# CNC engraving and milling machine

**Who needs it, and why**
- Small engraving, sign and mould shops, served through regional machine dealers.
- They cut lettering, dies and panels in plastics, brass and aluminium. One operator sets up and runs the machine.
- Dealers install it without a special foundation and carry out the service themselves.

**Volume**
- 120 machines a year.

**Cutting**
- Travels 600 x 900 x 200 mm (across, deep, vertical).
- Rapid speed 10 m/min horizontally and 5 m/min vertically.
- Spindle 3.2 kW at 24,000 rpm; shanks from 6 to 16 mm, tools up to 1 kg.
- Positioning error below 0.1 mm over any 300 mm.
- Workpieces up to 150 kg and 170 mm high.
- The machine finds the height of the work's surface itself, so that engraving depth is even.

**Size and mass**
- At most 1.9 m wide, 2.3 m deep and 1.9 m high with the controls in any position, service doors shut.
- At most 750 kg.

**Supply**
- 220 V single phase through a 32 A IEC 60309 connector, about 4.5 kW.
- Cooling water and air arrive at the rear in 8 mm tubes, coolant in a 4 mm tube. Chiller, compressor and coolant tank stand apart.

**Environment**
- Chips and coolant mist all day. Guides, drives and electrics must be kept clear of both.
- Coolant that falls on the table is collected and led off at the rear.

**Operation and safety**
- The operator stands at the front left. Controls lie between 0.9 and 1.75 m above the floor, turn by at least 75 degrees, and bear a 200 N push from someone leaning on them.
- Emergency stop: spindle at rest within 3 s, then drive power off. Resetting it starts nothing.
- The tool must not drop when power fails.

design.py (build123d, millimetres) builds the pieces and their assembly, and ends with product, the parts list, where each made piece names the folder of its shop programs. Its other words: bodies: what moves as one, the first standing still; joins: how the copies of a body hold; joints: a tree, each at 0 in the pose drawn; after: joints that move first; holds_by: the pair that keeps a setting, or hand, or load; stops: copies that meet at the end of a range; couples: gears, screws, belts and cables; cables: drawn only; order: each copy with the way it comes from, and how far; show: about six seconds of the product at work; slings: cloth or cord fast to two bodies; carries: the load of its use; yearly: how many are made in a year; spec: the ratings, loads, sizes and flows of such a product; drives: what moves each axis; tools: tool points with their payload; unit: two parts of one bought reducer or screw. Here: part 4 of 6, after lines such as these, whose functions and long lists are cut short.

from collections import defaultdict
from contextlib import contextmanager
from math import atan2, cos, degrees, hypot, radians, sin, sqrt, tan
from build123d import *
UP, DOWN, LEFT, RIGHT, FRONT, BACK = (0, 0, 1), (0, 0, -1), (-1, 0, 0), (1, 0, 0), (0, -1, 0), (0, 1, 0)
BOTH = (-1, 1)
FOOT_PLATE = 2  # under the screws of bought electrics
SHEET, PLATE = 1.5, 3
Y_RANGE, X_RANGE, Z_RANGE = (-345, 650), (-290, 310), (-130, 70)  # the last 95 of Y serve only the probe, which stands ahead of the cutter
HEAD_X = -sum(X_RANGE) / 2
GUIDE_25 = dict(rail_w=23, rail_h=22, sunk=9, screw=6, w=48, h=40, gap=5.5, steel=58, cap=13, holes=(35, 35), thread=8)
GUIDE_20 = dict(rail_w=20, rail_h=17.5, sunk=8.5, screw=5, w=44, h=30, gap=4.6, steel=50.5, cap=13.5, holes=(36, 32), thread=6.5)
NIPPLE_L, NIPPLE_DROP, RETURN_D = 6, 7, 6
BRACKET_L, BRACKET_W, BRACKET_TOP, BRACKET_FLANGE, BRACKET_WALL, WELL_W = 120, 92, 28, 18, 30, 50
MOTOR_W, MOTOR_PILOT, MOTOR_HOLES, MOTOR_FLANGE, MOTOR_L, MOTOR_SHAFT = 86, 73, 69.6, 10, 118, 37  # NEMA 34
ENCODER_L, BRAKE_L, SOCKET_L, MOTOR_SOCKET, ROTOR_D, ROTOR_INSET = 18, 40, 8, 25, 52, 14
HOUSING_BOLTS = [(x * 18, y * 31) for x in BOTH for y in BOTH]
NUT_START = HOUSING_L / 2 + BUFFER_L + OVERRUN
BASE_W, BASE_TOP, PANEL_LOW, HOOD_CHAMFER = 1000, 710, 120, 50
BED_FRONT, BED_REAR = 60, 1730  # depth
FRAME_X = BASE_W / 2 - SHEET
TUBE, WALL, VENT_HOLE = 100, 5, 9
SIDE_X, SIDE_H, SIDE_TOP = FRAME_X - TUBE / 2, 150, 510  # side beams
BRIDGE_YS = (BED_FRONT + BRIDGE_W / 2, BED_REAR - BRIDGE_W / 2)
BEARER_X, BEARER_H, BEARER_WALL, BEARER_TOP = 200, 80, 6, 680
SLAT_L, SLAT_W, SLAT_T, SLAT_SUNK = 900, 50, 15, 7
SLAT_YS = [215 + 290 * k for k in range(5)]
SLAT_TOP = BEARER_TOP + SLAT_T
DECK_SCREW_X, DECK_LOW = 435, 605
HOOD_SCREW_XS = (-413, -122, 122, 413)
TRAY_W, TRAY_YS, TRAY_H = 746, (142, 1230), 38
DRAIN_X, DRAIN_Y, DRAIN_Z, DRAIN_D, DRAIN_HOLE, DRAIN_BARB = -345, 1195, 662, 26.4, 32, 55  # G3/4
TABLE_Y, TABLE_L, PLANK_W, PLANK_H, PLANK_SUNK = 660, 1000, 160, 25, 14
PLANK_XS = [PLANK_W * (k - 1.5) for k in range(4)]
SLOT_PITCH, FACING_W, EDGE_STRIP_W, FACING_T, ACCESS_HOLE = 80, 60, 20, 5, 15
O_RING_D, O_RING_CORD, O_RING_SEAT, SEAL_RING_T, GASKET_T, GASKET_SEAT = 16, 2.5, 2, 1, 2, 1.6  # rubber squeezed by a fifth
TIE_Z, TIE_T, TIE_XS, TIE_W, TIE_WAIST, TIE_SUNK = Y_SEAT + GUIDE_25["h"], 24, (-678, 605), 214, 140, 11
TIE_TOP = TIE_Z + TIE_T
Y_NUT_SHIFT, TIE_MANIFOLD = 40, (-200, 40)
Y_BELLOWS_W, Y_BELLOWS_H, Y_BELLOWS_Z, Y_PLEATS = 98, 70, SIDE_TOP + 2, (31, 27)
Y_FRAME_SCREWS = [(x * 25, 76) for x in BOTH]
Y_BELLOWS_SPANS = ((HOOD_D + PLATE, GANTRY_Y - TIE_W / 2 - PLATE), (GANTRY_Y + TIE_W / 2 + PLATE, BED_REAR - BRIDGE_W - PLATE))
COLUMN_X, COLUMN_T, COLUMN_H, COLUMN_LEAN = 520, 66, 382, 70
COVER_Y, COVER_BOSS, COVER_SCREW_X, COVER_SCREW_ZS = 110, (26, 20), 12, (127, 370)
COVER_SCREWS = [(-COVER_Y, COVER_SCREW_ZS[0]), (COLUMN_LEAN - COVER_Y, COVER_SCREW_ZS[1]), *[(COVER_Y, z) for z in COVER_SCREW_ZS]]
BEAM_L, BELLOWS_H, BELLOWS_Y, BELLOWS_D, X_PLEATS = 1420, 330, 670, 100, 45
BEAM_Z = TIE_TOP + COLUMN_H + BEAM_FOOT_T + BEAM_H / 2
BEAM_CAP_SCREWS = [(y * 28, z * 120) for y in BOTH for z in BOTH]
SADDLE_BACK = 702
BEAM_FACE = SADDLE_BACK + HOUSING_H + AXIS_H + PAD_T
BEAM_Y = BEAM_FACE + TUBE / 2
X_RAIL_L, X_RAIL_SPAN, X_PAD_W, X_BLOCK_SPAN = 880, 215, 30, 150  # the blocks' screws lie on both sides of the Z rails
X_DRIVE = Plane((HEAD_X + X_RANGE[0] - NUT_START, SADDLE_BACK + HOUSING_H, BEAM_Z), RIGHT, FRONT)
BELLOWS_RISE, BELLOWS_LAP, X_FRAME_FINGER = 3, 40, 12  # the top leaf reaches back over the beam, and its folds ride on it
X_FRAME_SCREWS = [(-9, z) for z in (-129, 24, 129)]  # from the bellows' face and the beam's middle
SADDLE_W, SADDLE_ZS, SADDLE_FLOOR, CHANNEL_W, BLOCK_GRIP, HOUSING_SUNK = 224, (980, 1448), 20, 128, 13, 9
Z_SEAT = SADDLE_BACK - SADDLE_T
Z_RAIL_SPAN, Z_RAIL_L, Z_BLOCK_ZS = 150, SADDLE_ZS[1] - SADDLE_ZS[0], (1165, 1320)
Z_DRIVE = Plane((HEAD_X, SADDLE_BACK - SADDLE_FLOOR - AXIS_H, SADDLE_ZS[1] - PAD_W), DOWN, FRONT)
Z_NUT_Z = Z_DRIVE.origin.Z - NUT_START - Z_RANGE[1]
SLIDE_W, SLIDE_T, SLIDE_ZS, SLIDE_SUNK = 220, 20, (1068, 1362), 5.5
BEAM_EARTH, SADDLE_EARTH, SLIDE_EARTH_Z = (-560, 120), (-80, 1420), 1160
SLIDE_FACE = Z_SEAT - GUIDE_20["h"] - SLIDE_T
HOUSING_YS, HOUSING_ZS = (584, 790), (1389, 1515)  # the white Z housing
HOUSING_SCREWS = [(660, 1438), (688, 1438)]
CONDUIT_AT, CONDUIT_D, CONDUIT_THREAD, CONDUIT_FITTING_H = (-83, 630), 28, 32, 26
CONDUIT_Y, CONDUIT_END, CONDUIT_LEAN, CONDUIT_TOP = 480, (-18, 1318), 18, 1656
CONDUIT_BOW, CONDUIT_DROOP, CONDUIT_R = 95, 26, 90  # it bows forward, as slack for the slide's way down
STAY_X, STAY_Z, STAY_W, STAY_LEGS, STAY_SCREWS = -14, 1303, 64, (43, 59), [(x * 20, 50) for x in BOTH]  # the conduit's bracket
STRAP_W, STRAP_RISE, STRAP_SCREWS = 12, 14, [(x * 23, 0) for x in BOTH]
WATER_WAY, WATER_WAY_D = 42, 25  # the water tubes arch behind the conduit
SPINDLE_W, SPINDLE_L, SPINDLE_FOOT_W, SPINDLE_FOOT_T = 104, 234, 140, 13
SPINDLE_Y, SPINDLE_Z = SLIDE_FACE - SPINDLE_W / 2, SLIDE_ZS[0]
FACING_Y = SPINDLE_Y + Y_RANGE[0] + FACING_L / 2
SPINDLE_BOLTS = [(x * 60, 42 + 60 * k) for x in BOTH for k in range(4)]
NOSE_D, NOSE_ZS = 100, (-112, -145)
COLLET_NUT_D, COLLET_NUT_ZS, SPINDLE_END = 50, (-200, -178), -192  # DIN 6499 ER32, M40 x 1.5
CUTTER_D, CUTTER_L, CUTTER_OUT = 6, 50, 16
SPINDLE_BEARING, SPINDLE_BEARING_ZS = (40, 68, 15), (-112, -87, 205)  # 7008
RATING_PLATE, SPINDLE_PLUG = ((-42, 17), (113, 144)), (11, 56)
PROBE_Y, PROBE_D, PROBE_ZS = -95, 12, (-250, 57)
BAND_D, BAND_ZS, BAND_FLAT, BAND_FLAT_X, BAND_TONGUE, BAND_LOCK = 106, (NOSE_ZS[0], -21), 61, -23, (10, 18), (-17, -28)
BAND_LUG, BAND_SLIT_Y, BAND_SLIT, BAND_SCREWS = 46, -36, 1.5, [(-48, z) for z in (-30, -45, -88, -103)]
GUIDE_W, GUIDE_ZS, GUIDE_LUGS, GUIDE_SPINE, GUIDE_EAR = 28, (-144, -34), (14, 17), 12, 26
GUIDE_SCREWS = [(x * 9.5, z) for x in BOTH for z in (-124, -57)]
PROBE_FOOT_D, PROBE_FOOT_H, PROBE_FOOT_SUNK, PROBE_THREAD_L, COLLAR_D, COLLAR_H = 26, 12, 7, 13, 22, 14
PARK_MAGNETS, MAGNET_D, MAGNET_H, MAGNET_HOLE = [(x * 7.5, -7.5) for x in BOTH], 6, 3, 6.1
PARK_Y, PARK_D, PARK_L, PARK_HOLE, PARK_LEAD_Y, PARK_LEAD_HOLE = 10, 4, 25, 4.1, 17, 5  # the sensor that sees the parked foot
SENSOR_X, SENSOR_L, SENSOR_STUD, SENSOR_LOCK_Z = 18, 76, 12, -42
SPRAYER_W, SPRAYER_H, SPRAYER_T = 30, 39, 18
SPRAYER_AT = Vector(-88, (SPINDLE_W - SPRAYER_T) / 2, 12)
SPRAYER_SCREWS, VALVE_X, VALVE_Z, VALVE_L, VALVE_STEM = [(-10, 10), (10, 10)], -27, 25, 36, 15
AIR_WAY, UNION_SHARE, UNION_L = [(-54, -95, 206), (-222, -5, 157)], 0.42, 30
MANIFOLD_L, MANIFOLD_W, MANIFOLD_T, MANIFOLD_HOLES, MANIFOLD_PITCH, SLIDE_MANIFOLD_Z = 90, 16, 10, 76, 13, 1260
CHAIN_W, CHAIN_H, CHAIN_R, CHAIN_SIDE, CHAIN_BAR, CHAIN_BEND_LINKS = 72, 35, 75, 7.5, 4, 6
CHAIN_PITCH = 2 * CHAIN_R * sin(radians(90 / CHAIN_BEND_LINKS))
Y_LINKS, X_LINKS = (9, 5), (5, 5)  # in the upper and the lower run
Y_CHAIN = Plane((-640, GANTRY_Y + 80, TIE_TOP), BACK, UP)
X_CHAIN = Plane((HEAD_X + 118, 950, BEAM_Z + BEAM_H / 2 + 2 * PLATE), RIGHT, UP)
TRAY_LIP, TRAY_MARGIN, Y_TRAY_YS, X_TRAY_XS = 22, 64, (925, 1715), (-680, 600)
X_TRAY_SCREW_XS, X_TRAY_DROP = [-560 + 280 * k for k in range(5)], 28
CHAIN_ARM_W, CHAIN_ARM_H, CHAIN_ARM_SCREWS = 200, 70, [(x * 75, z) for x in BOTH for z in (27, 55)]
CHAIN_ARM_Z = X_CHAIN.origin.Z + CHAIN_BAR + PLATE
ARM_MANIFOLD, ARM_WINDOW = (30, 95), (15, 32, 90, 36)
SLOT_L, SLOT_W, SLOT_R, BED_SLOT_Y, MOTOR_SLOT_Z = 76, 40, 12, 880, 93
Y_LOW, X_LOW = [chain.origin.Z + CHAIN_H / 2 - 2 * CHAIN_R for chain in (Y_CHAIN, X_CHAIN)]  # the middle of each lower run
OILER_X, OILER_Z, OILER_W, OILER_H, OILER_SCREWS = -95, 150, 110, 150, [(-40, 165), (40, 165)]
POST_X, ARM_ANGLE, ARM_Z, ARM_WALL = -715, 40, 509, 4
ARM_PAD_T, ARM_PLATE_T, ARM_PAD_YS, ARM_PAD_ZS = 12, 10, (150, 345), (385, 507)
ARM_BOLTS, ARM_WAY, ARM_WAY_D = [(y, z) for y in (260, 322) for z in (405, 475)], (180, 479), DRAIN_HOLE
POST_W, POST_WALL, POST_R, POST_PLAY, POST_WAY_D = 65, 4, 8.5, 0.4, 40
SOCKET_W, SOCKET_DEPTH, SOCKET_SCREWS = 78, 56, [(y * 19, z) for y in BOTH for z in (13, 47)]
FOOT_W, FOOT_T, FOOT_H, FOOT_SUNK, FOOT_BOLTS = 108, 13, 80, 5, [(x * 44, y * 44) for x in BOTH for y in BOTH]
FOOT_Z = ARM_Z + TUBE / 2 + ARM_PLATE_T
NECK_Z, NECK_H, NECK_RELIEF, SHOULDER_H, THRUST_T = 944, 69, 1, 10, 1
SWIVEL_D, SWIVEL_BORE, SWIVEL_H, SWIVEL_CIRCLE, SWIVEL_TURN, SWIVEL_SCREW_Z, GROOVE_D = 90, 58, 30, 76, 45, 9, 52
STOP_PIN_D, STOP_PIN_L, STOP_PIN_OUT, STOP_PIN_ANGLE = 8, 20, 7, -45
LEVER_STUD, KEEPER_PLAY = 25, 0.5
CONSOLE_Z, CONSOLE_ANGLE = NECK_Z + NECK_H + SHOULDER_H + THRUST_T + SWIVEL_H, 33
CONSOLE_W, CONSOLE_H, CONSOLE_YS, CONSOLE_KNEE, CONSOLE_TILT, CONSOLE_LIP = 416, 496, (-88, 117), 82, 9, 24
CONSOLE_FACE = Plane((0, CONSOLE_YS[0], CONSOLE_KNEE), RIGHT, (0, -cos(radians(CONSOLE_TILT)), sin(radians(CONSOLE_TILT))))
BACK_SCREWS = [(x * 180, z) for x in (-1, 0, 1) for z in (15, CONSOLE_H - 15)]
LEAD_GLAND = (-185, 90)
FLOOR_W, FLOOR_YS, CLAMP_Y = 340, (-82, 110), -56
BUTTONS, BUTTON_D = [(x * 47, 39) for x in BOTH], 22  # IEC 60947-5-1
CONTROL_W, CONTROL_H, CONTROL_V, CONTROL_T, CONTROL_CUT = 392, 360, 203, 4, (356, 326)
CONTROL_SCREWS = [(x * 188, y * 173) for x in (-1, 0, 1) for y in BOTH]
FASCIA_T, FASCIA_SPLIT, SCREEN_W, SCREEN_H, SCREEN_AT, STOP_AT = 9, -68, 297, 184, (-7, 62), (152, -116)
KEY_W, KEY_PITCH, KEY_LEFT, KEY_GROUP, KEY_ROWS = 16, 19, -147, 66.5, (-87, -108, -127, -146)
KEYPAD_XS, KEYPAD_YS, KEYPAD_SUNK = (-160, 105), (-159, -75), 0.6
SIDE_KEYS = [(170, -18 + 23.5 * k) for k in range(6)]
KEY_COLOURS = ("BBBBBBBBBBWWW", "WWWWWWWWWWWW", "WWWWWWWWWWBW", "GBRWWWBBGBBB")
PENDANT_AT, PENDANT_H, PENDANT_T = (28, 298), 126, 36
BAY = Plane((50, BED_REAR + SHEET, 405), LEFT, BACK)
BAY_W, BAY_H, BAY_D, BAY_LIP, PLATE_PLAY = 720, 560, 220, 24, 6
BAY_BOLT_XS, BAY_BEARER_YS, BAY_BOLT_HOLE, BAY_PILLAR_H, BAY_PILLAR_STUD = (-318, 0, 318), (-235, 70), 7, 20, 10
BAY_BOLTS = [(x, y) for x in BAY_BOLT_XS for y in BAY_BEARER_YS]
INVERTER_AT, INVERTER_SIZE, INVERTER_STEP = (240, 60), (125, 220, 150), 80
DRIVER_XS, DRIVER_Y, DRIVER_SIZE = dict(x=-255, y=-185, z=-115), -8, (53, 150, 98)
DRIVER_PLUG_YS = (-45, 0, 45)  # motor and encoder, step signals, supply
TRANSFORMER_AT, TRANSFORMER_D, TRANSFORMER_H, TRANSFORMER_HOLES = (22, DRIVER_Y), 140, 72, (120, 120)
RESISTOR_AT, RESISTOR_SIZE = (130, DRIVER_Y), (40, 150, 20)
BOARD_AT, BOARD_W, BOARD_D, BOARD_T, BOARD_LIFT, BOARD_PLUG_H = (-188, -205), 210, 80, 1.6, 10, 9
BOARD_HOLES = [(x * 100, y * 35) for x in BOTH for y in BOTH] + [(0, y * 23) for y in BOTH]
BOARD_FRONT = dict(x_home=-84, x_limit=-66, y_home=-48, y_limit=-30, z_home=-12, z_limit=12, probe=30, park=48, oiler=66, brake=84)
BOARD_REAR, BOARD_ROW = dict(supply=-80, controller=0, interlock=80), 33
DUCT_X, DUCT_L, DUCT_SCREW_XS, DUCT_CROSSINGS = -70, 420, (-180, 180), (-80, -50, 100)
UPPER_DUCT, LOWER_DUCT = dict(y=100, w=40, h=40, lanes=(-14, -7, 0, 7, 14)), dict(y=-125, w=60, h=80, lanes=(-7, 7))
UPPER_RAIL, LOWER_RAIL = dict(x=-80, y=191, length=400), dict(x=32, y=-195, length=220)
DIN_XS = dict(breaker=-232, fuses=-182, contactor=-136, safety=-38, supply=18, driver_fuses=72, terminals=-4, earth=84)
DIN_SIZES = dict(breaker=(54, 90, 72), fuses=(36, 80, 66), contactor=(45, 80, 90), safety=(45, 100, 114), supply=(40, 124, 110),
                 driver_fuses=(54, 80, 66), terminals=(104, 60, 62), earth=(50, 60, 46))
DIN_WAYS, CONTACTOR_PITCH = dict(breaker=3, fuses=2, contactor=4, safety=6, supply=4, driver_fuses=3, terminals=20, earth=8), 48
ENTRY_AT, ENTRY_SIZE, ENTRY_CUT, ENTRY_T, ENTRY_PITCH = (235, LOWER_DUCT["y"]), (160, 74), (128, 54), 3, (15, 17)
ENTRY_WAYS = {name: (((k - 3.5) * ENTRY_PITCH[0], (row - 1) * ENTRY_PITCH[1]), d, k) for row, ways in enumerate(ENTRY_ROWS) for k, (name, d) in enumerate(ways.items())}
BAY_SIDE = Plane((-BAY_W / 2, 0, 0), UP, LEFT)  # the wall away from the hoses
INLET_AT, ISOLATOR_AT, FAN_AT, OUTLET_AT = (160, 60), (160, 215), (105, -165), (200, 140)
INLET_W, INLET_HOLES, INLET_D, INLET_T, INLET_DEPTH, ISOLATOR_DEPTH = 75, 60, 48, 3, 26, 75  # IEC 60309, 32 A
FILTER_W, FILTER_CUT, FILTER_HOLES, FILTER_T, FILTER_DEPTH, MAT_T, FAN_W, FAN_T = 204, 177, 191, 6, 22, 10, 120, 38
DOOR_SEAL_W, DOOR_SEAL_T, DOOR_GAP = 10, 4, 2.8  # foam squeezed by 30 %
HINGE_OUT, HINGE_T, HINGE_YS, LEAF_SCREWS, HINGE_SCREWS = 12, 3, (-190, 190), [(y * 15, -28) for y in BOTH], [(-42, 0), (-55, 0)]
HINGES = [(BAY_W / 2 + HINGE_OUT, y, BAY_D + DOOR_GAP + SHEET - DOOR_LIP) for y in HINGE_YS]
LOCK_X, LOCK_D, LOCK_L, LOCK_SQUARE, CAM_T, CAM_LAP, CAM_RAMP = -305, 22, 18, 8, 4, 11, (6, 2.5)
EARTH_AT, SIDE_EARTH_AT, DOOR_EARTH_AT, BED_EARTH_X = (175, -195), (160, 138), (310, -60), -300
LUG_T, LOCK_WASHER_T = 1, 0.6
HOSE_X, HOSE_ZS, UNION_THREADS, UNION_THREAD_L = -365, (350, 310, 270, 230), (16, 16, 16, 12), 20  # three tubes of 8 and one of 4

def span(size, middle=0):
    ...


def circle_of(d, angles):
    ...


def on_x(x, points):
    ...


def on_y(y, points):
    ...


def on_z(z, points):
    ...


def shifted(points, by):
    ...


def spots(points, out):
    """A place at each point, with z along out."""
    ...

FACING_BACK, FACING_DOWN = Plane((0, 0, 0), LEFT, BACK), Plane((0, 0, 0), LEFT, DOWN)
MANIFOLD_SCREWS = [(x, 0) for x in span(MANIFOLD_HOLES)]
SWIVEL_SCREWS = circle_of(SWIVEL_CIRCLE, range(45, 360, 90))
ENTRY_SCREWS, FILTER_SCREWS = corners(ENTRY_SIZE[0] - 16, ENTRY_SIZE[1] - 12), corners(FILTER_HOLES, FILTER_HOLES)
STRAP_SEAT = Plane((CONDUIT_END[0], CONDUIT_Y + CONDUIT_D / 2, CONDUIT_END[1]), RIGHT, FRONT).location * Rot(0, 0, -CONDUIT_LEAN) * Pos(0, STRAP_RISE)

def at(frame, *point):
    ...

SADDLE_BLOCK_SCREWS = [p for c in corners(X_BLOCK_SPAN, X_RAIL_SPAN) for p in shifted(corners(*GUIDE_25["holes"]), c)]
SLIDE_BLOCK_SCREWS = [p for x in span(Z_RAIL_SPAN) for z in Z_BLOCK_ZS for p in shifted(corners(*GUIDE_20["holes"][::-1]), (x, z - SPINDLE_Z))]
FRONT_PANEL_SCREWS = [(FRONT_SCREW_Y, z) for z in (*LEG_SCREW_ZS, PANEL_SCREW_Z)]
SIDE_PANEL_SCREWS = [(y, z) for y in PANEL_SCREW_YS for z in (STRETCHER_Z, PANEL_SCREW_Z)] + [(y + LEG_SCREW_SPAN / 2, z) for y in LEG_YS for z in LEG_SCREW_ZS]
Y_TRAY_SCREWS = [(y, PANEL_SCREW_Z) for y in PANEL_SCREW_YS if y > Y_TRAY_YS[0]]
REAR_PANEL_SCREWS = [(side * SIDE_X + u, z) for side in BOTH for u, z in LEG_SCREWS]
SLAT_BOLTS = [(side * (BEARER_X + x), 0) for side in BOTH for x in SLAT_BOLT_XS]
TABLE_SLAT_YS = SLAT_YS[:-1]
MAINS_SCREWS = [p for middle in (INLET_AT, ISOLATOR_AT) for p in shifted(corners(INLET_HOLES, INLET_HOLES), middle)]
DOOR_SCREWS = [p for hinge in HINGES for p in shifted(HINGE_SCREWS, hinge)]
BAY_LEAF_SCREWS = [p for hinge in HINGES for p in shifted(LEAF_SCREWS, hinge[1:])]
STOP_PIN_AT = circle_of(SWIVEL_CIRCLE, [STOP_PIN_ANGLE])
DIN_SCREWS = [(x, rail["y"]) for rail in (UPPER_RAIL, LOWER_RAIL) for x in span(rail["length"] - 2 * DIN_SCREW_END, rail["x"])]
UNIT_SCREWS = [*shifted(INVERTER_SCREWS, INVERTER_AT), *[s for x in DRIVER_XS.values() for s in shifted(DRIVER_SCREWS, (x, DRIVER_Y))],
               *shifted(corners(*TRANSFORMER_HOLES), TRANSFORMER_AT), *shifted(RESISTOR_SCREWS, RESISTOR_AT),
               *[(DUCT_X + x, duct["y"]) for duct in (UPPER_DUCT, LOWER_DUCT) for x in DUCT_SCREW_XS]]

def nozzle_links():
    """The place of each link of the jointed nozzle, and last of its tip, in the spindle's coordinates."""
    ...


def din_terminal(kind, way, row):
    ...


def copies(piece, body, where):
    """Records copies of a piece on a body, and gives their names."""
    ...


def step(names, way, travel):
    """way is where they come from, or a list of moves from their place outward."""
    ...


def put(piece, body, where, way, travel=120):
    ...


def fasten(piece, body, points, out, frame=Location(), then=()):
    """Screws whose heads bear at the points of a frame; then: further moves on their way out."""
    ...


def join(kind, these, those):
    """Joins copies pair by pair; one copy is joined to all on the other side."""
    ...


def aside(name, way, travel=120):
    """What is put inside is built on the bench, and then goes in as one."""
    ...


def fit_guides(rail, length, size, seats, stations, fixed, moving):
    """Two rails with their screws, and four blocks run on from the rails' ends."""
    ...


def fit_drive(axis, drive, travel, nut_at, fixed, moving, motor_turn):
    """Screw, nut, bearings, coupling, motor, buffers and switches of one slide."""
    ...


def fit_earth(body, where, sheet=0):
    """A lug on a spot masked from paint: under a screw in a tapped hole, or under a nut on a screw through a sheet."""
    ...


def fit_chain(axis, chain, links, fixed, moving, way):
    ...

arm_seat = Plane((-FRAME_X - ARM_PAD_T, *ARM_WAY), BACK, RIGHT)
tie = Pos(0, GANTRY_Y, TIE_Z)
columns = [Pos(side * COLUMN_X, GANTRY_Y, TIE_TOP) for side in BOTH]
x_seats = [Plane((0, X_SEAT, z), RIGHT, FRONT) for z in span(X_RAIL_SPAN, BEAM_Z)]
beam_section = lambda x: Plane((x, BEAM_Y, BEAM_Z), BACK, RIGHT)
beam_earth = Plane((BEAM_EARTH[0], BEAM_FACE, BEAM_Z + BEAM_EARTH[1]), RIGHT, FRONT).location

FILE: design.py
fit_earth("gantry", beam_earth)

# ---- X axis and saddle
fit_guides("X rail", X_RAIL_L, GUIDE_25, x_seats, span(X_BLOCK_SPAN, HEAD_X), "gantry", "saddle")
fit_drive("X", X_DRIVE, X_RANGE, NUT_START - X_RANGE[0], "gantry", "saddle", 90)
saddle = Plane((HEAD_X, SADDLE_BACK, BEAM_Z), RIGHT, FRONT).location
put("Saddle", "saddle", saddle, FRONT)
fasten("Cap screw M6x20", "saddle", on_z(BLOCK_GRIP, SADDLE_BLOCK_SCREWS), UP, saddle)
fasten("Cap screw M8x25", "saddle", on_z(SADDLE_FLOOR - HOUSING_SUNK, HOUSING_BOLTS), UP, saddle)
saddle_earth = Plane((HEAD_X + SADDLE_EARTH[0], SADDLE_BACK, SADDLE_EARTH[1]), LEFT, BACK).location
fit_earth("saddle", saddle_earth)

# ---- X bellows
X_BELLOWS_LS = [BEAM_L / 2 - 2 * PLATE - SADDLE_W / 2 - side * HEAD_X for side in BOTH]
bellows_section = lambda x: Plane((x, BELLOWS_Y + BELLOWS_D, BEAM_Z + BELLOWS_RISE), UP, RIGHT)
for hand, side, length in zip(("Left", "Right"), BOTH, X_BELLOWS_LS):
    inner = HEAD_X + side * (SADDLE_W / 2 + PLATE)
    with aside(f"{hand} X bellows with frames", FRONT, 300):
        cloth = put(f"{hand} X bellows", "saddle", bellows_section(min(inner, inner + side * length)), FRONT)
        join("glue", cloth, put("X bellows frame", "saddle", bellows_section(inner - side * PLATE / 2), (-side, 0, 0))
             + put("Beam end cover", "gantry", beam_section(side * (BEAM_L - PLATE) / 2), (side, 0, 0)))
    fasten("Button screw M5x10", "saddle", on_x(inner, shifted(X_FRAME_SCREWS, (BELLOWS_Y, BEAM_Z))), (side, 0, 0))
    fasten("Button screw M5x10", "gantry", on_x(side * BEAM_L / 2, shifted(BEAM_CAP_SCREWS, (BEAM_Y, BEAM_Z))), (side, 0, 0))

# ---- Z axis and slide
z_seats = [Plane((x, Z_SEAT, sum(SADDLE_ZS) / 2), DOWN, FRONT) for x in span(Z_RAIL_SPAN, HEAD_X)]
fit_guides("Z rail", Z_RAIL_L, GUIDE_20, z_seats, [sum(SADDLE_ZS) / 2 - z for z in Z_BLOCK_ZS], "saddle", "slide")
fit_drive("Z", Z_DRIVE, Z_RANGE, NUT_START + Z_RANGE[1], "saddle", "slide", 0)

slide = Plane((HEAD_X, SLIDE_FACE + SLIDE_T, SPINDLE_Z), RIGHT, FRONT).location
put("Z slide", "slide", slide, FRONT)
fasten("Cap screw M5x20", "slide", on_z(SLIDE_T - SLIDE_SUNK, SLIDE_BLOCK_SCREWS), UP, slide)
fasten("Cap screw M8x25", "slide", [(y, Z_NUT_Z - SPINDLE_Z + x, SLIDE_T - HOUSING_SUNK) for x, y in HOUSING_BOLTS], UP, slide)
slide_earth = Plane((HEAD_X - SLIDE_W / 2, SLIDE_FACE + SLIDE_T / 2, SLIDE_EARTH_Z), UP, LEFT).location
fit_earth("slide", slide_earth)

# ---- Spindle, probe and sprayer
spindle = Pos(HEAD_X, SPINDLE_Y, SPINDLE_Z)
spindle_bearings = [spindle * Pos(0, 0, z) for z in SPINDLE_BEARING_ZS]
step([name for piece in ("Spindle body", "Spindle stator", "Spindle nose", "Spindle spacer", "Spindle cap", "Terminal box", "Rating plate")
      for name in copies(piece, "slide", spindle)]
     + copies("Spindle plug", "slide", spindle * spots(on_y(-SPINDLE_W / 2, [SPINDLE_PLUG]), FRONT)[0])
     + copies("Spindle bearing", "slide", spindle_bearings) + copies("Spindle rotor", "spindle", spindle), FRONT, 200)
fasten("Cap screw M8x25", "slide", on_y(SPINDLE_W / 2 - SPINDLE_FOOT_T, SPINDLE_BOLTS), FRONT, spindle)
collet = put("Collet", "spindle", spindle, DOWN, 60)
put("Collet nut", "spindle", spindle, DOWN, 40)
tool_point = spindle * Pos(0, 0, COLLET_NUT_ZS[0] - CUTTER_OUT)
join("clamp", collet, put("Cutter", "spindle", tool_point, DOWN, 50))  # the nut shuts its slits by drawing it into the cone
join("clamp", put("Probe clamp", "slide", spindle, DOWN, 200), ["Spindle nose-1"])
fasten("Cap screw M4x20", "slide", on_y(-BAND_LUG, BAND_SCREWS), FRONT, spindle)
nose_y = -sqrt((NOSE_D / 2) ** 2 - (BAND_LOCK[0] + 1.5) ** 2)
fasten("Cap screw M4x16", "slide", on_y(nose_y - 16, [BAND_LOCK]), FRONT, spindle)  # its tip keeps the band from turning
probe = spindle * Pos(0, PROBE_Y)
guide = put("Probe guide", "slide", probe, FRONT)
join("glue", put("Magnet", "slide", [probe * Pos(x, y, GUIDE_ZS[0] + 0.1) for x, y in PARK_MAGNETS], DOWN, 20), guide)
park_sensor = probe * Pos(0, PARK_Y, GUIDE_ZS[0] + 0.3)
join("glue", put("Park sensor", "slide", park_sensor, UP, 30), guide)
fasten("Cap screw M4x20", "slide", on_y(-BAND_FLAT - GUIDE_SPINE, GUIDE_SCREWS), FRONT, spindle)
put("Probe sensor", "slide", probe * Pos(SENSOR_X, 0, GUIDE_ZS[1]), UP, 30)
fasten("Cap screw M4x12", "slide", [(SENSOR_X, -4 - 12, SENSOR_LOCK_Z)], FRONT, probe)  # locks the sensor's stud
put("Probe rod", "probe", probe * Pos(0, 0, PROBE_ZS[0]), DOWN, 210)
put("Probe collar", "probe", probe * Pos(0, 0, GUIDE_ZS[1]), UP, 100)
fasten("Set screw M5x5", "probe", [(0, -PROBE_D / 2 + 0.05 - 5, GUIDE_ZS[1] + COLLAR_H / 2)], FRONT, probe)  # sunk, so that it passes the sensor
put("Probe foot", "probe", probe * Pos(0, 0, PROBE_ZS[0] - PROBE_FOOT_H), DOWN, 30)
fasten("Cap screw M6x16", "probe", [(0, 0, PROBE_ZS[0] - PROBE_FOOT_H + PROBE_FOOT_SUNK)], DOWN, probe)
sprayer = spindle * Pos(SPRAYER_AT)
valve_lever = sprayer * Pos(VALVE_X, 0, VALVE_Z + VALVE_STEM)
step(copies("Sprayer", "slide", sprayer) + copies("Valve lever", "valve lever", valve_lever)
     + copies("Valve collet", "slide", sprayer * spots([(-SPRAYER_W / 2 - VALVE_L, 0, VALVE_Z)], LEFT)[0])
     + copies("Jointed hose", "slide", spindle) + copies("Nozzle tip", "slide", spindle * nozzle_links()[-1]), LEFT, 200)
fasten("Cap screw M4x25", "slide", on_y(-SPRAYER_T / 2, SPRAYER_SCREWS), FRONT, sprayer)
air_way = [at(spindle, *point) for point in AIR_WAY]
air_union = Plane(air_way[0] + (air_way[1] - air_way[0]) * UNION_SHARE, z_dir=air_way[1] - air_way[0]).location
put("Tube union", "slide", air_union, FRONT)
stay, strap = Pos(HEAD_X + STAY_X, SLIDE_FACE, STAY_Z), Pos(HEAD_X) * STRAP_SEAT
with aside("conduit bracket with nuts", FRONT):
    sheet = put("Conduit bracket", "slide", stay, UP)
    join("press", fasten("Clinch nut", "slide", on_z(-PLATE, STRAP_SCREWS), DOWN, strap), sheet)
fasten("Cap screw M5x12", "slide", on_y(-PLATE, STAY_SCREWS), FRONT, stay)
put("Conduit clamp", "slide", strap, FRONT)
fasten("Cap screw M4x8", "slide", on_z(FOOT_PLATE, STRAP_SCREWS), UP, strap)

# ---- Chain arm, oil manifolds and the Z housing
chain_arm = Pos(HEAD_X, SADDLE_BACK, CHAIN_ARM_Z)
with aside("chain arm with nuts", BACK, 300):
    sheet = put("Chain arm", "saddle", chain_arm, UP)
    join("press", fasten("Clinch nut", "saddle", on_z(-PLATE, shifted(MANIFOLD_SCREWS, ARM_MANIFOLD)), DOWN, chain_arm), sheet)
fasten("Button screw M5x10", "saddle", on_y(PLATE, CHAIN_ARM_SCREWS), BACK, chain_arm)
manifolds = dict(gantry=tie * Pos(*TIE_MANIFOLD) * FACING_DOWN.location, saddle=chain_arm * Pos(*ARM_MANIFOLD),
                 slide=Plane((HEAD_X - SLIDE_W / 2, SLIDE_FACE + SLIDE_T / 2, SLIDE_MANIFOLD_Z), UP, LEFT).location)
for body, manifold in manifolds.items():
    put("Oil manifold", body, manifold, Plane(manifold).z_dir, 30)
    fasten("Cap screw M4x16", body, on_z(MANIFOLD_T, MANIFOLD_SCREWS), UP, manifold)
conduit_foot = Pos(HEAD_X + CONDUIT_AT[0], CONDUIT_AT[1], HOUSING_ZS[1])
with aside("Z housing with fitting", UP, 300):
    put("Z housing", "saddle", Pos(HEAD_X, Z_DRIVE.origin.Y, HOUSING_ZS[1]), UP)
    put("Conduit fitting", "saddle", conduit_foot, UP, 30)
    put("Conduit nut", "saddle", conduit_foot * FACING_DOWN.offset(SHEET).location, DOWN, 150)
    put("Grommet 25", "saddle", conduit_foot * Pos(0, WATER_WAY, -SHEET), UP, 30)
for side in BOTH:
    fasten("Button screw M5x10", "saddle", on_x(HEAD_X + side * (SADDLE_W / 2 + SHEET), HOUSING_SCREWS), (side, 0, 0))

# ---- Y bellows
for end, (front, rear), ends in zip(("Front", "Rear"), Y_BELLOWS_SPANS, (("frame", "gantry"), ("gantry", "frame"))):
    for hand, side in zip(("left", "right"), BOTH):
        section = lambda y: Plane((side * SIDE_X, y, Y_BELLOWS_Z), LEFT, BACK)
        with aside(f"{end} {hand} Y bellows with frames", UP, 90):
            cloth = put(f"{end} Y bellows", "frame", section(front), UP)
            join("glue", cloth, put("Y bellows frame", ends[0], section(front - PLATE / 2), FRONT) + put("Y bellows frame", ends[1], section(rear + PLATE / 2), BACK))
        fasten("Button screw M5x10", ends[0], on_z(0, Y_FRAME_SCREWS), UP, section(front).location)
        fasten("Button screw M5x10", ends[1], on_z(0, Y_FRAME_SCREWS), DOWN, section(rear).location)

# ---- Tray and table
put("Slat", "frame", [Pos(0, y, BEARER_TOP) for y in SLAT_YS], UP, 50)
fasten("Cap screw M6x16", "frame", [(x, y, SLAT_TOP - SLAT_SUNK) for x, _ in SLAT_BOLTS for y in SLAT_YS], UP, then=[(0, 0, 40)])
deck_screws = [(x, y) for x in span(2 * DECK_SCREW_X) for y in SLAT_YS]
fasten("Deck pillar", "frame", on_z(SLAT_TOP, deck_screws), UP)
with aside("tray with drain", [(0, 0, 68), (0, -TRAY_YS[1], 0)]):
    tray = put("Water tray", "frame", Pos(0, TABLE_Y, SLAT_TOP), UP)
    for side, y in zip(BOTH, TRAY_YS):
        join("weld", put("Tray end", "frame", Plane((0, y - side * SHEET / 2, SLAT_TOP), RIGHT, FRONT), (0, side, 0)), tray)
    put("Drain strainer", "frame", Pos(DRAIN_X, DRAIN_Y, SLAT_TOP + SHEET), UP)
    put("Drain gasket", "frame", Pos(DRAIN_X, DRAIN_Y, SLAT_TOP - GASKET_T), DOWN)
    put("Drain elbow", "frame", Pos(DRAIN_X, DRAIN_Y, SLAT_TOP - GASKET_SEAT), DOWN)
table_top, table_screws = SLAT_TOP + SHEET + PLANK_H, [(x, y) for x in PLANK_XS for y in TABLE_SLAT_YS]
fasten("O ring", "frame", on_z(SLAT_TOP + SHEET + O_RING_SEAT / 2, table_screws), UP)
planks = put("Table plank", "frame", [Plane((x, TABLE_Y, table_top - PLANK_H / 2), BACK, UP) for x in PLANK_XS], UP, 60)
fasten("Sealing ring", "frame", on_z(table_top - PLANK_SUNK, table_screws), UP, then=[(0, 0, 35)])
fasten("Table screw", "frame", on_z(table_top - PLANK_SUNK + SEAL_RING_T, table_screws), UP, then=[(0, 0, 35)])
# The facing lies on 0.5 of elastic adhesive and is skimmed on the machine; it is drawn touching the planks
strips = put("Drilled strip", "frame", [Pos(x, FACING_Y, table_top + FACING_T / 2) for x in PLANK_XS], UP, 50)
join("glue", strips, planks)
over_seams = put("Facing strip", "frame", [Pos(x + PLANK_W / 2, FACING_Y, table_top + FACING_T / 2) for x in PLANK_XS[:-1]], UP, 50)
join("glue", over_seams, planks[:-1] + planks[1:])
join("glue", put("Edge strip", "frame", [Pos(side * (2 * PLANK_W - (FACING_W - EDGE_STRIP_W) / 2), FACING_Y, table_top + FACING_T / 2) for side in BOTH], UP, 50), planks[::3])

# ---- Base covers
put("Front panel", "frame", Pos(0, 0, PANEL_LOW), FRONT, 200)
put("Front hood", "frame", Pos(0, 0, SIDE_TOP), FRONT, 200)
put("Rear hood", "frame", Pos(0, BRIDGE_YS[1], BASE_TOP + SHEET), UP, 250)
for hand, side in zip(("Left", "Right"), BOTH):
    put(f"{hand} deck", "frame", Pos(side * BASE_W / 2, TABLE_Y, BASE_TOP + SHEET), UP, 140)
    put(f"{hand} panel", "frame", Plane.YZ.offset(side * (FRAME_X + SHEET / 2) - SHEET / 2), (side, 0, 0))
    screws = [s for s in FRONT_PANEL_SCREWS + SIDE_PANEL_SCREWS if side > 0 or s not in Y_TRAY_SCREWS]
    fasten("Button screw M5x10", "frame", on_x(side * BASE_W / 2, screws), (side, 0, 0))
fasten("Button screw M5x10", "frame", on_z(BASE_TOP + SHEET, deck_screws + [(x, y) for x in HOOD_SCREW_XS for y in BRIDGE_YS]), UP)
with aside("rear panel with unions", BACK, 100):
    put("Rear panel", "frame", Plane.XZ.offset(-BED_REAR - SHEET), BACK)
    for z, union in zip(HOSE_ZS, UNION_THREADS):
        put("Bulkhead union" if union == 16 else "Small bulkhead union", "frame", spots([(HOSE_X, BED_REAR + SHEET, z)], BACK), BACK, 40)
        put(f"Thin nut M{union}", "frame", spots([(HOSE_X, BED_REAR, z)], FRONT), FRONT, 40)
fasten("Button screw M5x10", "frame", on_y(BED_REAR + SHEET, REAR_PANEL_SCREWS), BACK)

# ---- Electrical bay
bay, bay_side = BAY.location, BAY.location * BAY_SIDE.location
entry_plate, side_earth = bay * Pos(*ENTRY_AT, SHEET), bay_side * Pos(*SIDE_EARTH_AT) * FACING_DOWN.offset(SHEET).location
with aside("welded bay", BACK):
    sheet = put("Bay back", "frame", bay, BACK)
    join("press", fasten("Clinch nut", "frame", on_z(-SHEET, ENTRY_SCREWS), DOWN, entry_plate), sheet)
    with aside("bay frame with nuts", BACK, 250):
        walls = put("Bay frame", "frame", bay, BACK)
        join("press", fasten("Clinch nut", "frame", on_z(-SHEET, MAINS_SCREWS + shifted(FILTER_SCREWS, FAN_AT)), DOWN, bay_side), walls)
        join("press", fasten("Clinch nut", "frame", on_x(BAY_W / 2 - SHEET, BAY_LEAF_SCREWS), LEFT, bay), walls)
    join("weld", walls, sheet)
    put("Entry plate", "frame", entry_plate, BACK, 250)
    fasten("Button screw M4x8", "frame", on_z(ENTRY_T, ENTRY_SCREWS), UP, entry_plate)
    fit_earth("frame", side_earth, SHEET)
fasten("Bay pillar", "frame", on_z(SHEET, BAY_BOLTS), UP, bay)
plate = bay * Pos(0, 0, SHEET + BAY_PILLAR_H + PLATE)
din_at = lambda kind, copy=0: Vector(DIN_XS[kind] + copy * CONTACTOR_PITCH, (LOWER_RAIL if kind in ("terminals", "earth") else UPPER_RAIL)["y"])
with aside("electrical plate with its units", BACK, 250):
    sheet = put("Electrical plate", "frame", plate, BACK)
    join("press", fasten("Clinch nut", "frame", on_z(-PLATE, UNIT_SCREWS + DIN_SCREWS), DOWN, plate), sheet)
    put("Inverter", "frame", plate * Pos(*INVERTER_AT), BACK)
    put("Motor driver", "frame", [plate * Pos(x, DRIVER_Y) for x in DRIVER_XS.values()], BACK)
    put("Transformer", "frame", plate * Pos(*TRANSFORMER_AT), BACK)
    put("Braking resistor", "frame", plate * Pos(*RESISTOR_AT), BACK)
    for piece, duct in (("Wire duct", UPPER_DUCT), ("Cable duct", LOWER_DUCT)):
        put(piece, "frame", plate * Pos(DUCT_X, duct["y"]), BACK)
    upper_rail, lower_rail = [put(piece, "frame", plate * Pos(rail["x"], rail["y"]), BACK) for piece, rail in (("DIN rail", UPPER_RAIL), ("Terminal rail", LOWER_RAIL))]
    fasten("Button screw M4x8", "frame", on_z(FOOT_PLATE, UNIT_SCREWS) + on_z(1, DIN_SCREWS), UP, plate)
    for kind, piece in zip(DIN_XS, ("Breaker", "Fuse holder", "Contactor", "Safety relay", "Control supply", "Driver fuse holder", "Terminal block", "Earth terminals")):
        where = [plate * Pos(din_at(kind, copy)) for copy in range(2 if kind == "contactor" else 1)]
        join("snap", put(piece, "frame", where, BACK), upper_rail if din_at(kind).Y > 0 else lower_rail)
    fit_earth("frame", plate * Pos(*EARTH_AT), PLATE)
    board = plate * Pos(*BOARD_AT, BOARD_LIFT)
    fasten("Board pillar", "frame", on_z(-BOARD_LIFT, BOARD_HOLES), UP, board)
    put("Interface board", "frame", board, BACK)
    fasten("Button screw M3x6", "frame", on_z(BOARD_T, BOARD_HOLES), UP, board)
fasten("Button screw M6x12", "frame", on_z(0, BAY_BOLTS), UP, plate)
inlet, isolator, intake = [bay_side * Pos(*middle) for middle in (INLET_AT, ISOLATOR_AT, FAN_AT)]
put("Mains inlet", "frame", inlet, RIGHT)
step(copies("Main switch", "frame", isolator) + copies("Main switch knob", "main switch knob", isolator * Pos(0, 0, INLET_T)), RIGHT, 120)
fasten("Button screw M4x8", "frame", on_z(INLET_T, MAINS_SCREWS), UP, bay_side)
fan = intake * FACING_DOWN.offset(FILTER_DEPTH).location
step(copies("Fan grille", "frame", intake) + copies("Fan mat", "frame", intake) + copies("Fan", "frame", fan), RIGHT, 120)
fasten("Button screw M4x10", "frame", on_z(FILTER_T, FILTER_SCREWS), UP, intake)
door = bay * Pos(0, 0, BAY_D + DOOR_GAP + SHEET)
lock, exhaust, door_earth = door * Pos(LOCK_X), door * Pos(*OUTLET_AT), door * Pos(*DOOR_EARTH_AT) * FACING_DOWN.offset(SHEET).location
with aside("door with fittings", [(-CAM_LAP - 1, 0, 0), (0, 100, 0)]):
    sheet = put("Service door", "door", door, BACK)
    join("press", fasten("Clinch nut", "door", on_z(-SHEET, DOOR_SCREWS + shifted(FILTER_SCREWS, OUTLET_AT)), DOWN, door), sheet)
    join("glue", put("Door seal", "door", door * Pos(0, 0, -SHEET), FRONT), sheet)
    step(copies("Outlet grille", "door", exhaust) + copies("Outlet mat", "door", exhaust), BACK, 60)
    fasten("Button screw M4x10", "door", on_z(FILTER_T, FILTER_SCREWS), UP, exhaust)
    fit_earth("door", door_earth, SHEET)
    step(copies("Door lock", "door", lock) + copies("Lock insert", "lock", lock), BACK, 60)
    put("Lock nut", "door", lock * FACING_DOWN.offset(SHEET).location, FRONT, 60)
    put("Lock cam", "lock", lock, FRONT, 60)
    fasten("Button screw M6x12", "lock", [(0, 0, -LOCK_L - 0.2 - CAM_T)], DOWN, lock)
hinges = [bay * Pos(*hinge) for hinge in HINGES]
step(copies("Hinge leaf", "frame", hinges) + copies("Hinge strap", "door", hinges), LEFT, 80)
fasten("Button screw M4x8", "frame", on_x(BAY_W / 2 + HINGE_T, BAY_LEAF_SCREWS), RIGHT, bay)
fasten("Button screw M4x8", "door", on_z(HINGE_T, DOOR_SCREWS), UP, door)

# ---- Drag chains, column covers and oiler
put("Y chain tray", "frame", Pos(-BASE_W / 2, Y_TRAY_YS[0], TIE_TOP - 2 * CHAIN_R), LEFT, 250)
fasten("Button screw M5x10", "frame", on_x(-BASE_W / 2 - PLATE, Y_TRAY_SCREWS), LEFT)
fit_chain("Y", Y_CHAIN, Y_LINKS, "frame", "gantry", UP)
x_tray = Pos(0, BEAM_FACE + TUBE, X_CHAIN.origin.Z - 2 * CHAIN_R)
put("X chain tray", "gantry", x_tray, BACK, 200)
fasten("Button screw M5x10", "gantry", [(x, PLATE, -X_TRAY_DROP) for x in X_TRAY_SCREW_XS], BACK, x_tray)
fit_chain("X", X_CHAIN, X_LINKS, "gantry", "saddle", RIGHT)
oiler = columns[0] * Pos(OILER_X, COVER_Y + SHEET, OILER_Z)
with aside("left column cover with oiler", LEFT, 250):
    cover = put("Left column back", "gantry", columns[0], BACK)
    join("weld", put("Left column cover", "gantry", columns[0], FRONT), cover)  # TIG
    join("press", fasten("Clinch nut", "gantry", on_y(-SHEET, OILER_SCREWS), FRONT, oiler), cover)
    put("Oiler", "gantry", oiler, BACK)
    fasten("Button screw M4x6", "gantry", on_y(FOOT_PLATE, OILER_SCREWS), BACK, oiler)
put("Right column cover", "gantry", columns[1], RIGHT)
for out in BOTH:
    screws = [(side * (COLUMN_X + COVER_SCREW_X), y + out * SHEET, TIE_T + z) for side in BOTH for y, z in COVER_SCREWS if y * out > 0]
    fasten("Button screw M5x10", "gantry", screws, (0, out, 0), tie)

# ---- Console
post = Pos(POST_X) * Rot(0, 0, ARM_ANGLE)
with aside("welded console arm", LEFT, 120):
    arm = put("Console arm", "frame", post * Pos(0, 0, ARM_Z), UP)
    join("weld", put("Arm flange", "frame", arm_seat.offset(-ARM_PLATE_T), RIGHT), arm)
    join("weld", put("Arm cap", "frame", post * Plane((-TUBE / 2, 0, ARM_Z), BACK, RIGHT).location, -Plane(post).x_dir), arm)
    join("weld", put("Post plate", "frame", post * Pos(0, 0, FOOT_Z - ARM_PLATE_T), UP), arm)
fasten("Cap screw M10x20", "frame", on_x(-FRAME_X - ARM_PAD_T - ARM_PLATE_T, ARM_BOLTS), LEFT)
put("Grommet 40", "frame", post * Pos(0, 0, ARM_Z + TUBE / 2 - ARM_WALL), UP, 30)
put("Post foot", "frame", post * Pos(0, 0, FOOT_Z), UP)
fasten("Cap screw M8x16", "frame", on_z(FOOT_Z + FOOT_T - FOOT_SUNK, FOOT_BOLTS), UP, post)
put("Post", "frame", post * Pos(0, 0, FOOT_Z + FOOT_H - SOCKET_DEPTH), UP)
post_head = put("Post head", "frame", post * Pos(0, 0, NECK_Z), UP)
fasten("Set screw M6x6", "frame", on_x(-POST_W / 2 - 6, [p for y, z in SOCKET_SCREWS for p in ((y, FOOT_Z + FOOT_H - z), (y, NECK_Z + z))]), LEFT, post)
shoulder = post * Pos(0, 0, NECK_Z + NECK_H + SHOULDER_H)
join("press", put("Stop pin", "frame", shoulder * Pos(*STOP_PIN_AT[0], STOP_PIN_OUT - STOP_PIN_L), UP, 50), post_head)
put("Thrust washer", "frame", shoulder, UP, 50)
console = Pos(POST_X, 0, CONSOLE_Z) * Rot(0, 0, CONSOLE_ANGLE)
rightward, rearward = Plane(console).x_dir, Plane(console).y_dir
out_of_console = [(0, 0, 40), rearward * 250]
panel = console * CONSOLE_FACE.location * Pos(0, CONTROL_V)
pendant = console * Plane((CONSOLE_W / 2, *PENDANT_AT), BACK, RIGHT).location
keys = defaultdict(list, W=list(SIDE_KEYS))
for row, y in zip(KEY_COLOURS, KEY_ROWS):
    grouped = [KEY_LEFT + KEY_GROUP * (k // 3) + KEY_PITCH * (k % 3) for k in range(12)]
    for colour, x in zip(row, grouped if len(row) == 12 else [KEY_LEFT + KEY_PITCH * k for k in range(10)] + grouped[9:]):
        keys[colour].append((x, y))
with aside("console", UP, 80):
    shell = put("Console shell", "console", console, UP)
    join("weld", put("Console floor", "console", console * Pos(0, 0, SHEET), rightward, CONSOLE_W), shell)
    for side in BOTH:
        join("weld", put("Console side", "console", console * Plane.YZ.offset(side * (CONSOLE_W - SHEET) / 2 - SHEET / 2).location, rightward * side), shell)
    join("press", fasten("Clinch nut", "console", on_z(-SHEET, CONTROL_SCREWS), DOWN, panel), shell)
    join("press", fasten("Clinch nut", "console", on_y(CONSOLE_YS[1] - SHEET, BACK_SCREWS), FRONT, console), shell)
    put("Swivel ring", "console", console * Pos(0, 0, -SWIVEL_H), DOWN)
    fasten("Cap screw M5x16", "console", on_z(SHEET + PLATE, SWIVEL_SCREWS), UP, console, out_of_console)
    put("Cable clamp", "console", console * Pos(0, 0, SHEET + PLATE), out_of_console)
    fasten("Button screw M3x6", "console", [(0, CLAMP_Y, SHEET + PLATE + FOOT_PLATE)], UP, console, out_of_console)
    fasten("Lead gland", "console", on_z(0, [LEAD_GLAND]), DOWN, console)
    fasten("Thin nut M12", "console", on_z(SHEET, [LEAD_GLAND]), UP, console, out_of_console)
    buttons = [console * s for s in spots(on_y(CONSOLE_YS[0], BUTTONS), FRONT)]
    step(copies("Push switch", "console", buttons) + copies("Push button", "console", buttons), -rearward, 60)
    put("Switch nut", "console", [b * FACING_DOWN.offset(SHEET).location for b in buttons], [rearward * 60, *out_of_console])
    controller = copies("Controller", "console", panel) + copies("Screen", "console", panel * Pos(*SCREEN_AT, CONTROL_T))
    for colour in ("White", "Blue", "Green", "Red"):
        controller += copies(f"{colour} key", "console", [panel * Pos(x, y, FASCIA_T - KEYPAD_SUNK * (y < FASCIA_SPLIT)) for x, y in keys[colour[0]]])
    step(controller, Plane(panel).z_dir, 100)
    fasten("Button screw M4x8", "console", on_z(CONTROL_T, CONTROL_SCREWS), UP, panel)
    stop = panel * Pos(*STOP_AT, FASCIA_T)
    step(copies("Stop switch", "console", stop) + copies("Stop button", "stop button", stop), Plane(panel).z_dir, 100)
    put("Console back", "console", console * Plane.XZ.offset(-CONSOLE_YS[1] - SHEET).location, rearward)
    fasten("Button screw M4x8", "console", on_y(CONSOLE_YS[1] + SHEET, BACK_SCREWS), BACK, console)
    join("magnet", put("Handwheel", "console", pendant, rightward), ["Console side-2"])  # the magnets are inside the pendant
fasten("Set screw M6x20", "console", [(-GROOVE_D / 2 - KEEPER_PLAY - 20, 0, SWIVEL_SCREW_Z - SWIVEL_H)], LEFT, console)  # keeps the console on the post
clamp_lever = put("Clamp lever", "console", console * Plane((0, GROOVE_D / 2 + LEVER_STUD, SWIVEL_SCREW_Z - SWIVEL_H), DOWN, BACK).location, rearward, 60)


# ---------------------------------------------------------------- Cables and hoses
# The ties that relieve them at the chains' ends and inside the bed, and the drain hose's clip, are left out
cables = []
BLACK, GREY, CLEAR_HOSE, EARTH_WIRE = "black rubber", "grey plastic", "#d8dce0 plastic", "#9acd32 plastic"


def via(body, *points, r=0):
    """Corners of a cable's way on one body; r is the radius of their bends, if not four diameters."""
    return [(body, Vector(p), r) for p in points]


def lay(d, finish, way):
    """A cable along the way, with each corner rounded."""
    points, last = [p for _, p, _ in way], len(way) - 1
    runs = [b - a for a, b in zip(points, points[1:])]
    through = [(way[0][0], points[0], runs[0])]
    for k, (body, corner, r) in enumerate(way[1:-1], 1):
        before, after = runs[k - 1], runs[k]
        reach = (r or 4 * d) * tan(radians(before.get_angle(after) / 2))
        reach = min(reach, before.length / (1 if k == 1 else 2), after.length / (1 if k == last - 1 else 2))
        bend = [(body, corner - before.normalized() * reach, before), (body, corner + after.normalized() * reach, after)]
        through += bend[1:] if (way[k - 1][0], body) == ("saddle", "slide") else bend  # between these two the whole bend flexes
    through.append((way[-1][0], points[-1], runs[-1]))
    through = [t for k, t in enumerate(through) if k == 0 or (t[1] - through[k - 1][1]).length > 0.5]
    cables.append({"d": d, "finish": finish, "through": [[body, [round(v, 1) for v in p], [round(v, 3) for v in along.normalized()]] for body, p, along in through]})


def chain_loop(chain, links, body):
    reach = links[0] * CHAIN_PITCH + CHAIN_R - 2
    return via(body, *[at(chain.location, reach, 0, CHAIN_H / 2 - drop) for drop in (2 * CHAIN_R, 0)], r=80)


y_high, x_high, riser_x = TIE_TOP + CHAIN_H / 2, X_CHAIN.origin.Z + CHAIN_H / 2, HEAD_X - 60
chain_x, chain_y = Y_CHAIN.origin.X, X_CHAIN.origin.Y
TRUNK = (via("frame", (TUBE - FRAME_X, BED_SLOT_Y, Y_LOW), (chain_x, BED_SLOT_Y, Y_LOW), r=60) + chain_loop(Y_CHAIN, Y_LINKS, "gantry")
         + via("gantry", (chain_x, BEAM_Y, y_high), (chain_x, BEAM_Y, X_LOW), (chain_x, chain_y, X_LOW), r=45) + chain_loop(X_CHAIN, X_LINKS, "saddle")
         + via("saddle", (riser_x, chain_y, x_high), (riser_x, HOUSING_YS[1] - 30, x_high), (riser_x, HOUSING_YS[1] - 30, HOUSING_ZS[1] - 48), r=45))


def lane(across, up):
    """One cable's way beside the trunk's middle line: through the side beam, the Y chain, the left column, the beam and the X chain."""
    runs = [(b[1] - a[1]).normalized() for a, b in zip(TRUNK, TRUNK[1:])]
    offset, way = Vector(0, across, up), []
    for (body, corner, r), before, after in zip(TRUNK, runs[:1] + runs, runs + runs[-1:]):
        turned_to = offset if before == after else offset - (after + before) * offset.dot(after)
        way.append((body, corner + offset + before * turned_to.dot(before), r))
        offset = turned_to
    return way


def driver(axis, x, plug=0):
    return Vector(DRIVER_XS[axis] + x, DRIVER_Y + DRIVER_PLUG_YS[plug], DRIVER_SIZE[2])


def on_board(name):
    x, y = (BOARD_FRONT[name], -BOARD_ROW) if name in BOARD_FRONT else (BOARD_REAR[name], BOARD_ROW)
    return Vector(BOARD_AT) + (x, y, BOARD_LIFT + BOARD_T + BOARD_PLUG_H)


def on_din(kind, way, row, copy=0):
    return din_at(kind, copy) + din_terminal(kind, way, row)


def on_inverter(x, row=-1):
    return Vector(INVERTER_AT) + (x, row * (INVERTER_SIZE[1] / 2 - 27), INVERTER_STEP)


def on_winding(angle):
    return Vector(TRANSFORMER_AT) + (*circle_of(82, [angle])[0], TRANSFORMER_H)


def on_lug(earth, angle):
    return at(earth, *circle_of(14, [angle])[0], LOCK_WASHER_T + LUG_T)

def in_bay(*points):
    """Corners given from the electrical plate."""
    return via("frame", *[at(plate, *point) for point in points])


def bridged(a, b, finish=BLACK, d=4):
    """Between two terminals, over the tops of the units."""
    z = DIN_SIZES["safety"][2] + 10 + 7 * (len(cables) % 4)
    lay(d, finish, in_bay(a, (a.X, a.Y, z), (b.X, b.Y, z), b))


def to_duct(terminal, d, across=None, level=None):
    """From a terminal on the plate or the side wall, over the rim of the nearer duct and down into it."""
    duct, (left, right) = UPPER_DUCT if terminal.Y > 0 else LOWER_DUCT, span(DUCT_L - 12, DUCT_X)
    if level is None:
        layer, k = divmod(len(cables), len(duct["lanes"]))
        across, level = duct["lanes"][k], 9 + 7 * (layer % (duct["h"] // 7 - 1))
    x, y = min(max(terminal.X, left), right), duct["y"] + across
    over = terminal.Z if terminal.X < left else max(terminal.Z + 4 * d, level + 8 * d, duct["h"] + 3 * d)
    return [terminal, (max(terminal.X, left), terminal.Y, over), (x, y, over), (x, y, level)]


def ducted(a, b, finish=BLACK, d=4):
    """Between two terminals by way of the ducts; from one duct to the other it crosses beside the transformer."""
    start, end, crossing = to_duct(a, d), to_duct(b, d), []
    if a.Y * b.Y < 0:
        (_, y0, z0), (_, y1, z1), over = start[-1], end[-1], LOWER_DUCT["h"] + 20 + 5 * (len(cables) % 4)
        x = min((x for x in DUCT_CROSSINGS if min(abs(x - a.X), abs(x - b.X)) > 6 * d), key=lambda x: abs(x - a.X) + abs(x - b.X))
        crossing = [(x, y0, z0), (x, y0, over), (x, y1, over), (x, y1, z1)]
    lay(d, finish, in_bay(*start, *crossing, *reversed(end)))


STARTS = {**{name: on_board(name) for name in BOARD_FRONT}, **{f"{axis}_{lead}": driver(axis, x) for axis in "xyz" for lead, x in (("motor", 10), ("encoder", -10))},
          **{name: on_din("earth", k, -1) for k, name in enumerate(("bed", "gantry", "saddle", "slide"))},
          "stop": on_din("terminals", 1, -1), "reset": on_din("terminals", 3, -1), "controller": on_din("terminals", 11, -1), "spindle": on_inverter(3.5 * ENTRY_PITCH[0])}
HOSES = dict(zip(("flow", "back", "air", "coolant"), HOSE_ZS))
LANES = {name: (across, up) for up, row in ((5.5, dict(z_motor=-21.5, coolant=-14, air=-7, back=2, flow=11, spindle=21)),
                                            (-3.5, dict(x_encoder=-22, x_motor=-14, oiler=-5, z_encoder=2, brake=8, gantry=13, saddle=18, slide=23)),
                                            (-9.5, dict(x_home=-6, x_limit=-2, z_home=2, z_limit=6, probe=10, park=14))) for name, across in row.items()}
DRIP = 40


def from_bay(name, to):
    """Along the lower duct and through the entry plate; falling from there, so that drips run off, and then up to the level of a point."""
    (x, across), d, k = ENTRY_WAYS[name]
    way = to_duct(STARTS[name], d, across, 8 + 10 * k)[:2 if name == "spindle" else 4]
    way = in_bay(*way, (ENTRY_AT[0] + x, ENTRY_AT[1] + across, way[-1][2]))
    x, _, z = way[-1][1]
    return way + via("frame", (x, BED_REAR - 30, z), (x, to.Y, z - DRIP), (x, to.Y, to.Z))


def trunk(name, corners_used=len(TRUNK)):
    """From the bay, or from a union in the rear panel, along the trunk."""
    way = lane(*LANES[name])
    _, y, z = mouth = way[0][1]
    start = via("frame", (HOSE_X, BED_REAR - 5, HOSES[name]), (HOSE_X, y, HOSES[name]), (HOSE_X, y, z)) if name in HOSES else from_bay(name, mouth)
    return start + way[1:corners_used]


def lead(name, finish, way):
    lay(ENTRY_WAYS[name][1], finish, way)


def head(*points, body="slide", r=200):
    """Corners given from the head's middle plane."""
    return via(body, *[(HEAD_X + x, y, z) for x, y, z in points], r=r)


def over_head(bow=0, droop=0):
    """Up from the Z housing, over, and down in front of it."""
    return (head((*CONDUIT_AT, HOUSING_ZS[1] + CONDUIT_FITTING_H), (*CONDUIT_AT, CONDUIT_TOP),
                 (24, CONDUIT_Y - bow, CONDUIT_TOP - droop), body="saddle", r=CONDUIT_R)
            + head(at(STRAP_SEAT, 0, 135, CONDUIT_D / 2 + bow)))


CONDUIT = over_head(CONDUIT_BOW, CONDUIT_DROOP) + head(at(STRAP_SEAT, 0, 65, CONDUIT_D / 2), (CONDUIT_END[0], CONDUIT_Y, CONDUIT_END[1]), r=CONDUIT_R)
IN_CONDUIT = dict(spindle=(6, 0), air=(-4, -5.5), coolant=(-8.5, 1.5), oil=(-5.5, 6), slide=(-1, 8.5), probe=(3.5, 8), park=(-2, 2))  # 40 % of its 24 bore


def through_conduit(line, way=None):
    """On from the trunk's end in the Z housing, and straight out of the conduit's end."""
    way, (dx, dy) = way or trunk(line), IN_CONDUIT[line]
    out = head(at(STRAP_SEAT, dx, -STRAP_RISE - 8, CONDUIT_D / 2 - dy), r=0)
    return way + via("saddle", (CONDUIT[0][1].X + dx, CONDUIT[0][1].Y + dy, way[-1][1].Z)) + [(body, p + (dx, dy, 0), r) for body, p, r in CONDUIT[1:-1]] + out


def to_x_drive(way, *points):
    """Up the beam and out through its face."""
    x, y, _ = way[-1][1]
    return way + via("gantry", (x, y, BEAM_Z + MOTOR_SLOT_Z), (x, points[0].Y, BEAM_Z + MOTOR_SLOT_Z), *points)


def to_z_motor(way, length, side):
    """From the trunk's end to a socket on the Z motor's back, through the notch in the housing."""
    x, y, _ = way[-1][1]
    socket = at(Z_DRIVE.location, -BRACKET_L - length, 0, -MOTOR_W / 2 - SOCKET_L)
    return way[:-1] + via("saddle", (x, y, 1386), (HEAD_X + side, socket.Y + 34, 1432), (HEAD_X + side, socket.Y + 34, socket.Z), socket)


def outlet(body, k):
    return at(manifolds[body], k * MANIFOLD_PITCH, -MANIFOLD_W / 2 - NIPPLE_L, MANIFOLD_T / 2)


# Mains, 60 V and 24 V
on_plate = lambda point: at(plate.inverse(), *point)
start, end = on_plate(at(inlet, 0, 8, -INLET_DEPTH)), on_plate(at(isolator, 0, -INLET_D / 2, 10 - ISOLATOR_DEPTH))
lay(9, BLACK, in_bay(start, (end.X, start.Y, start.Z), end))
end = on_din("breaker", 1, 1)
start = on_plate(at(isolator, 0, end.Y - ISOLATOR_AT[1], -ISOLATOR_DEPTH))
lay(9, BLACK, in_bay(start, (end.X, end.Y, start.Z), end))
ducted(on_din("breaker", 0, -1), on_din("contactor", 0, -1), d=7)
bridged(on_din("contactor", 0, 1), on_din("contactor", 0, 1, 1), d=7)
ducted(on_din("contactor", 0, -1, 1), on_inverter(-56, 1), d=7)
ducted(on_din("breaker", 1, -1), on_din("fuses", 0, -1))
bridged(on_din("fuses", 0, 1), on_din("supply", 0, 1))
bridged(on_din("contactor", 1, -1, 1), on_din("fuses", 1, 1))
ducted(on_din("fuses", 1, -1), on_winding(120))
bridged(on_winding(45), on_din("driver_fuses", 1, 1), "red plastic", 5)
bridged(on_inverter(-55), Vector(RESISTOR_AT) + (0, -45, RESISTOR_SIZE[2]), d=5)
ducted(on_din("supply", 1, -1), on_din("terminals", 18, 1), "red plastic")
ducted(on_din("terminals", 17, 1), on_board("supply"), "red plastic")
ducted(on_din("terminals", 19, 1), on_plate(at(fan, -FAN_W / 2 + 9, 9 - FAN_W / 2, FAN_T)), "red plastic")
for k, axis in enumerate("xyz"):
    ducted(on_din("driver_fuses", k, -1), driver(axis, 10, 2), "red plastic", 5)

# Stop circuit and signals
ducted(on_din("supply", 0, -1), on_din("safety", 3, -1), "red plastic")
ducted(on_din("safety", 5, -1), on_din("terminals", 2, 1), "yellow plastic")
ducted(on_din("safety", 4, -1), on_board("interlock"), "yellow plastic")
ducted(on_din("safety", 0, -1), on_inverter(-25), "yellow plastic")
for copy in range(2):
    bridged(on_din("safety", 3 * copy, 1), on_din("contactor", 3, 1, copy), "yellow plastic")
ducted(on_din("terminals", 6, 1), on_board("controller"), GREY, 6)
ducted(on_din("terminals", 15, 1), on_inverter(-40), GREY)
for k, axis in enumerate("xyz"):
    ducted(on_din("terminals", 11 + k, 1), driver(axis, 0, 1), GREY)

# Earth: from the inlet's earth pin to the earth terminals, and from there one wire to each part
ducted(on_plate(at(inlet, 0, -12, -INLET_DEPTH)), on_din("earth", 0, 1), EARTH_WIRE)
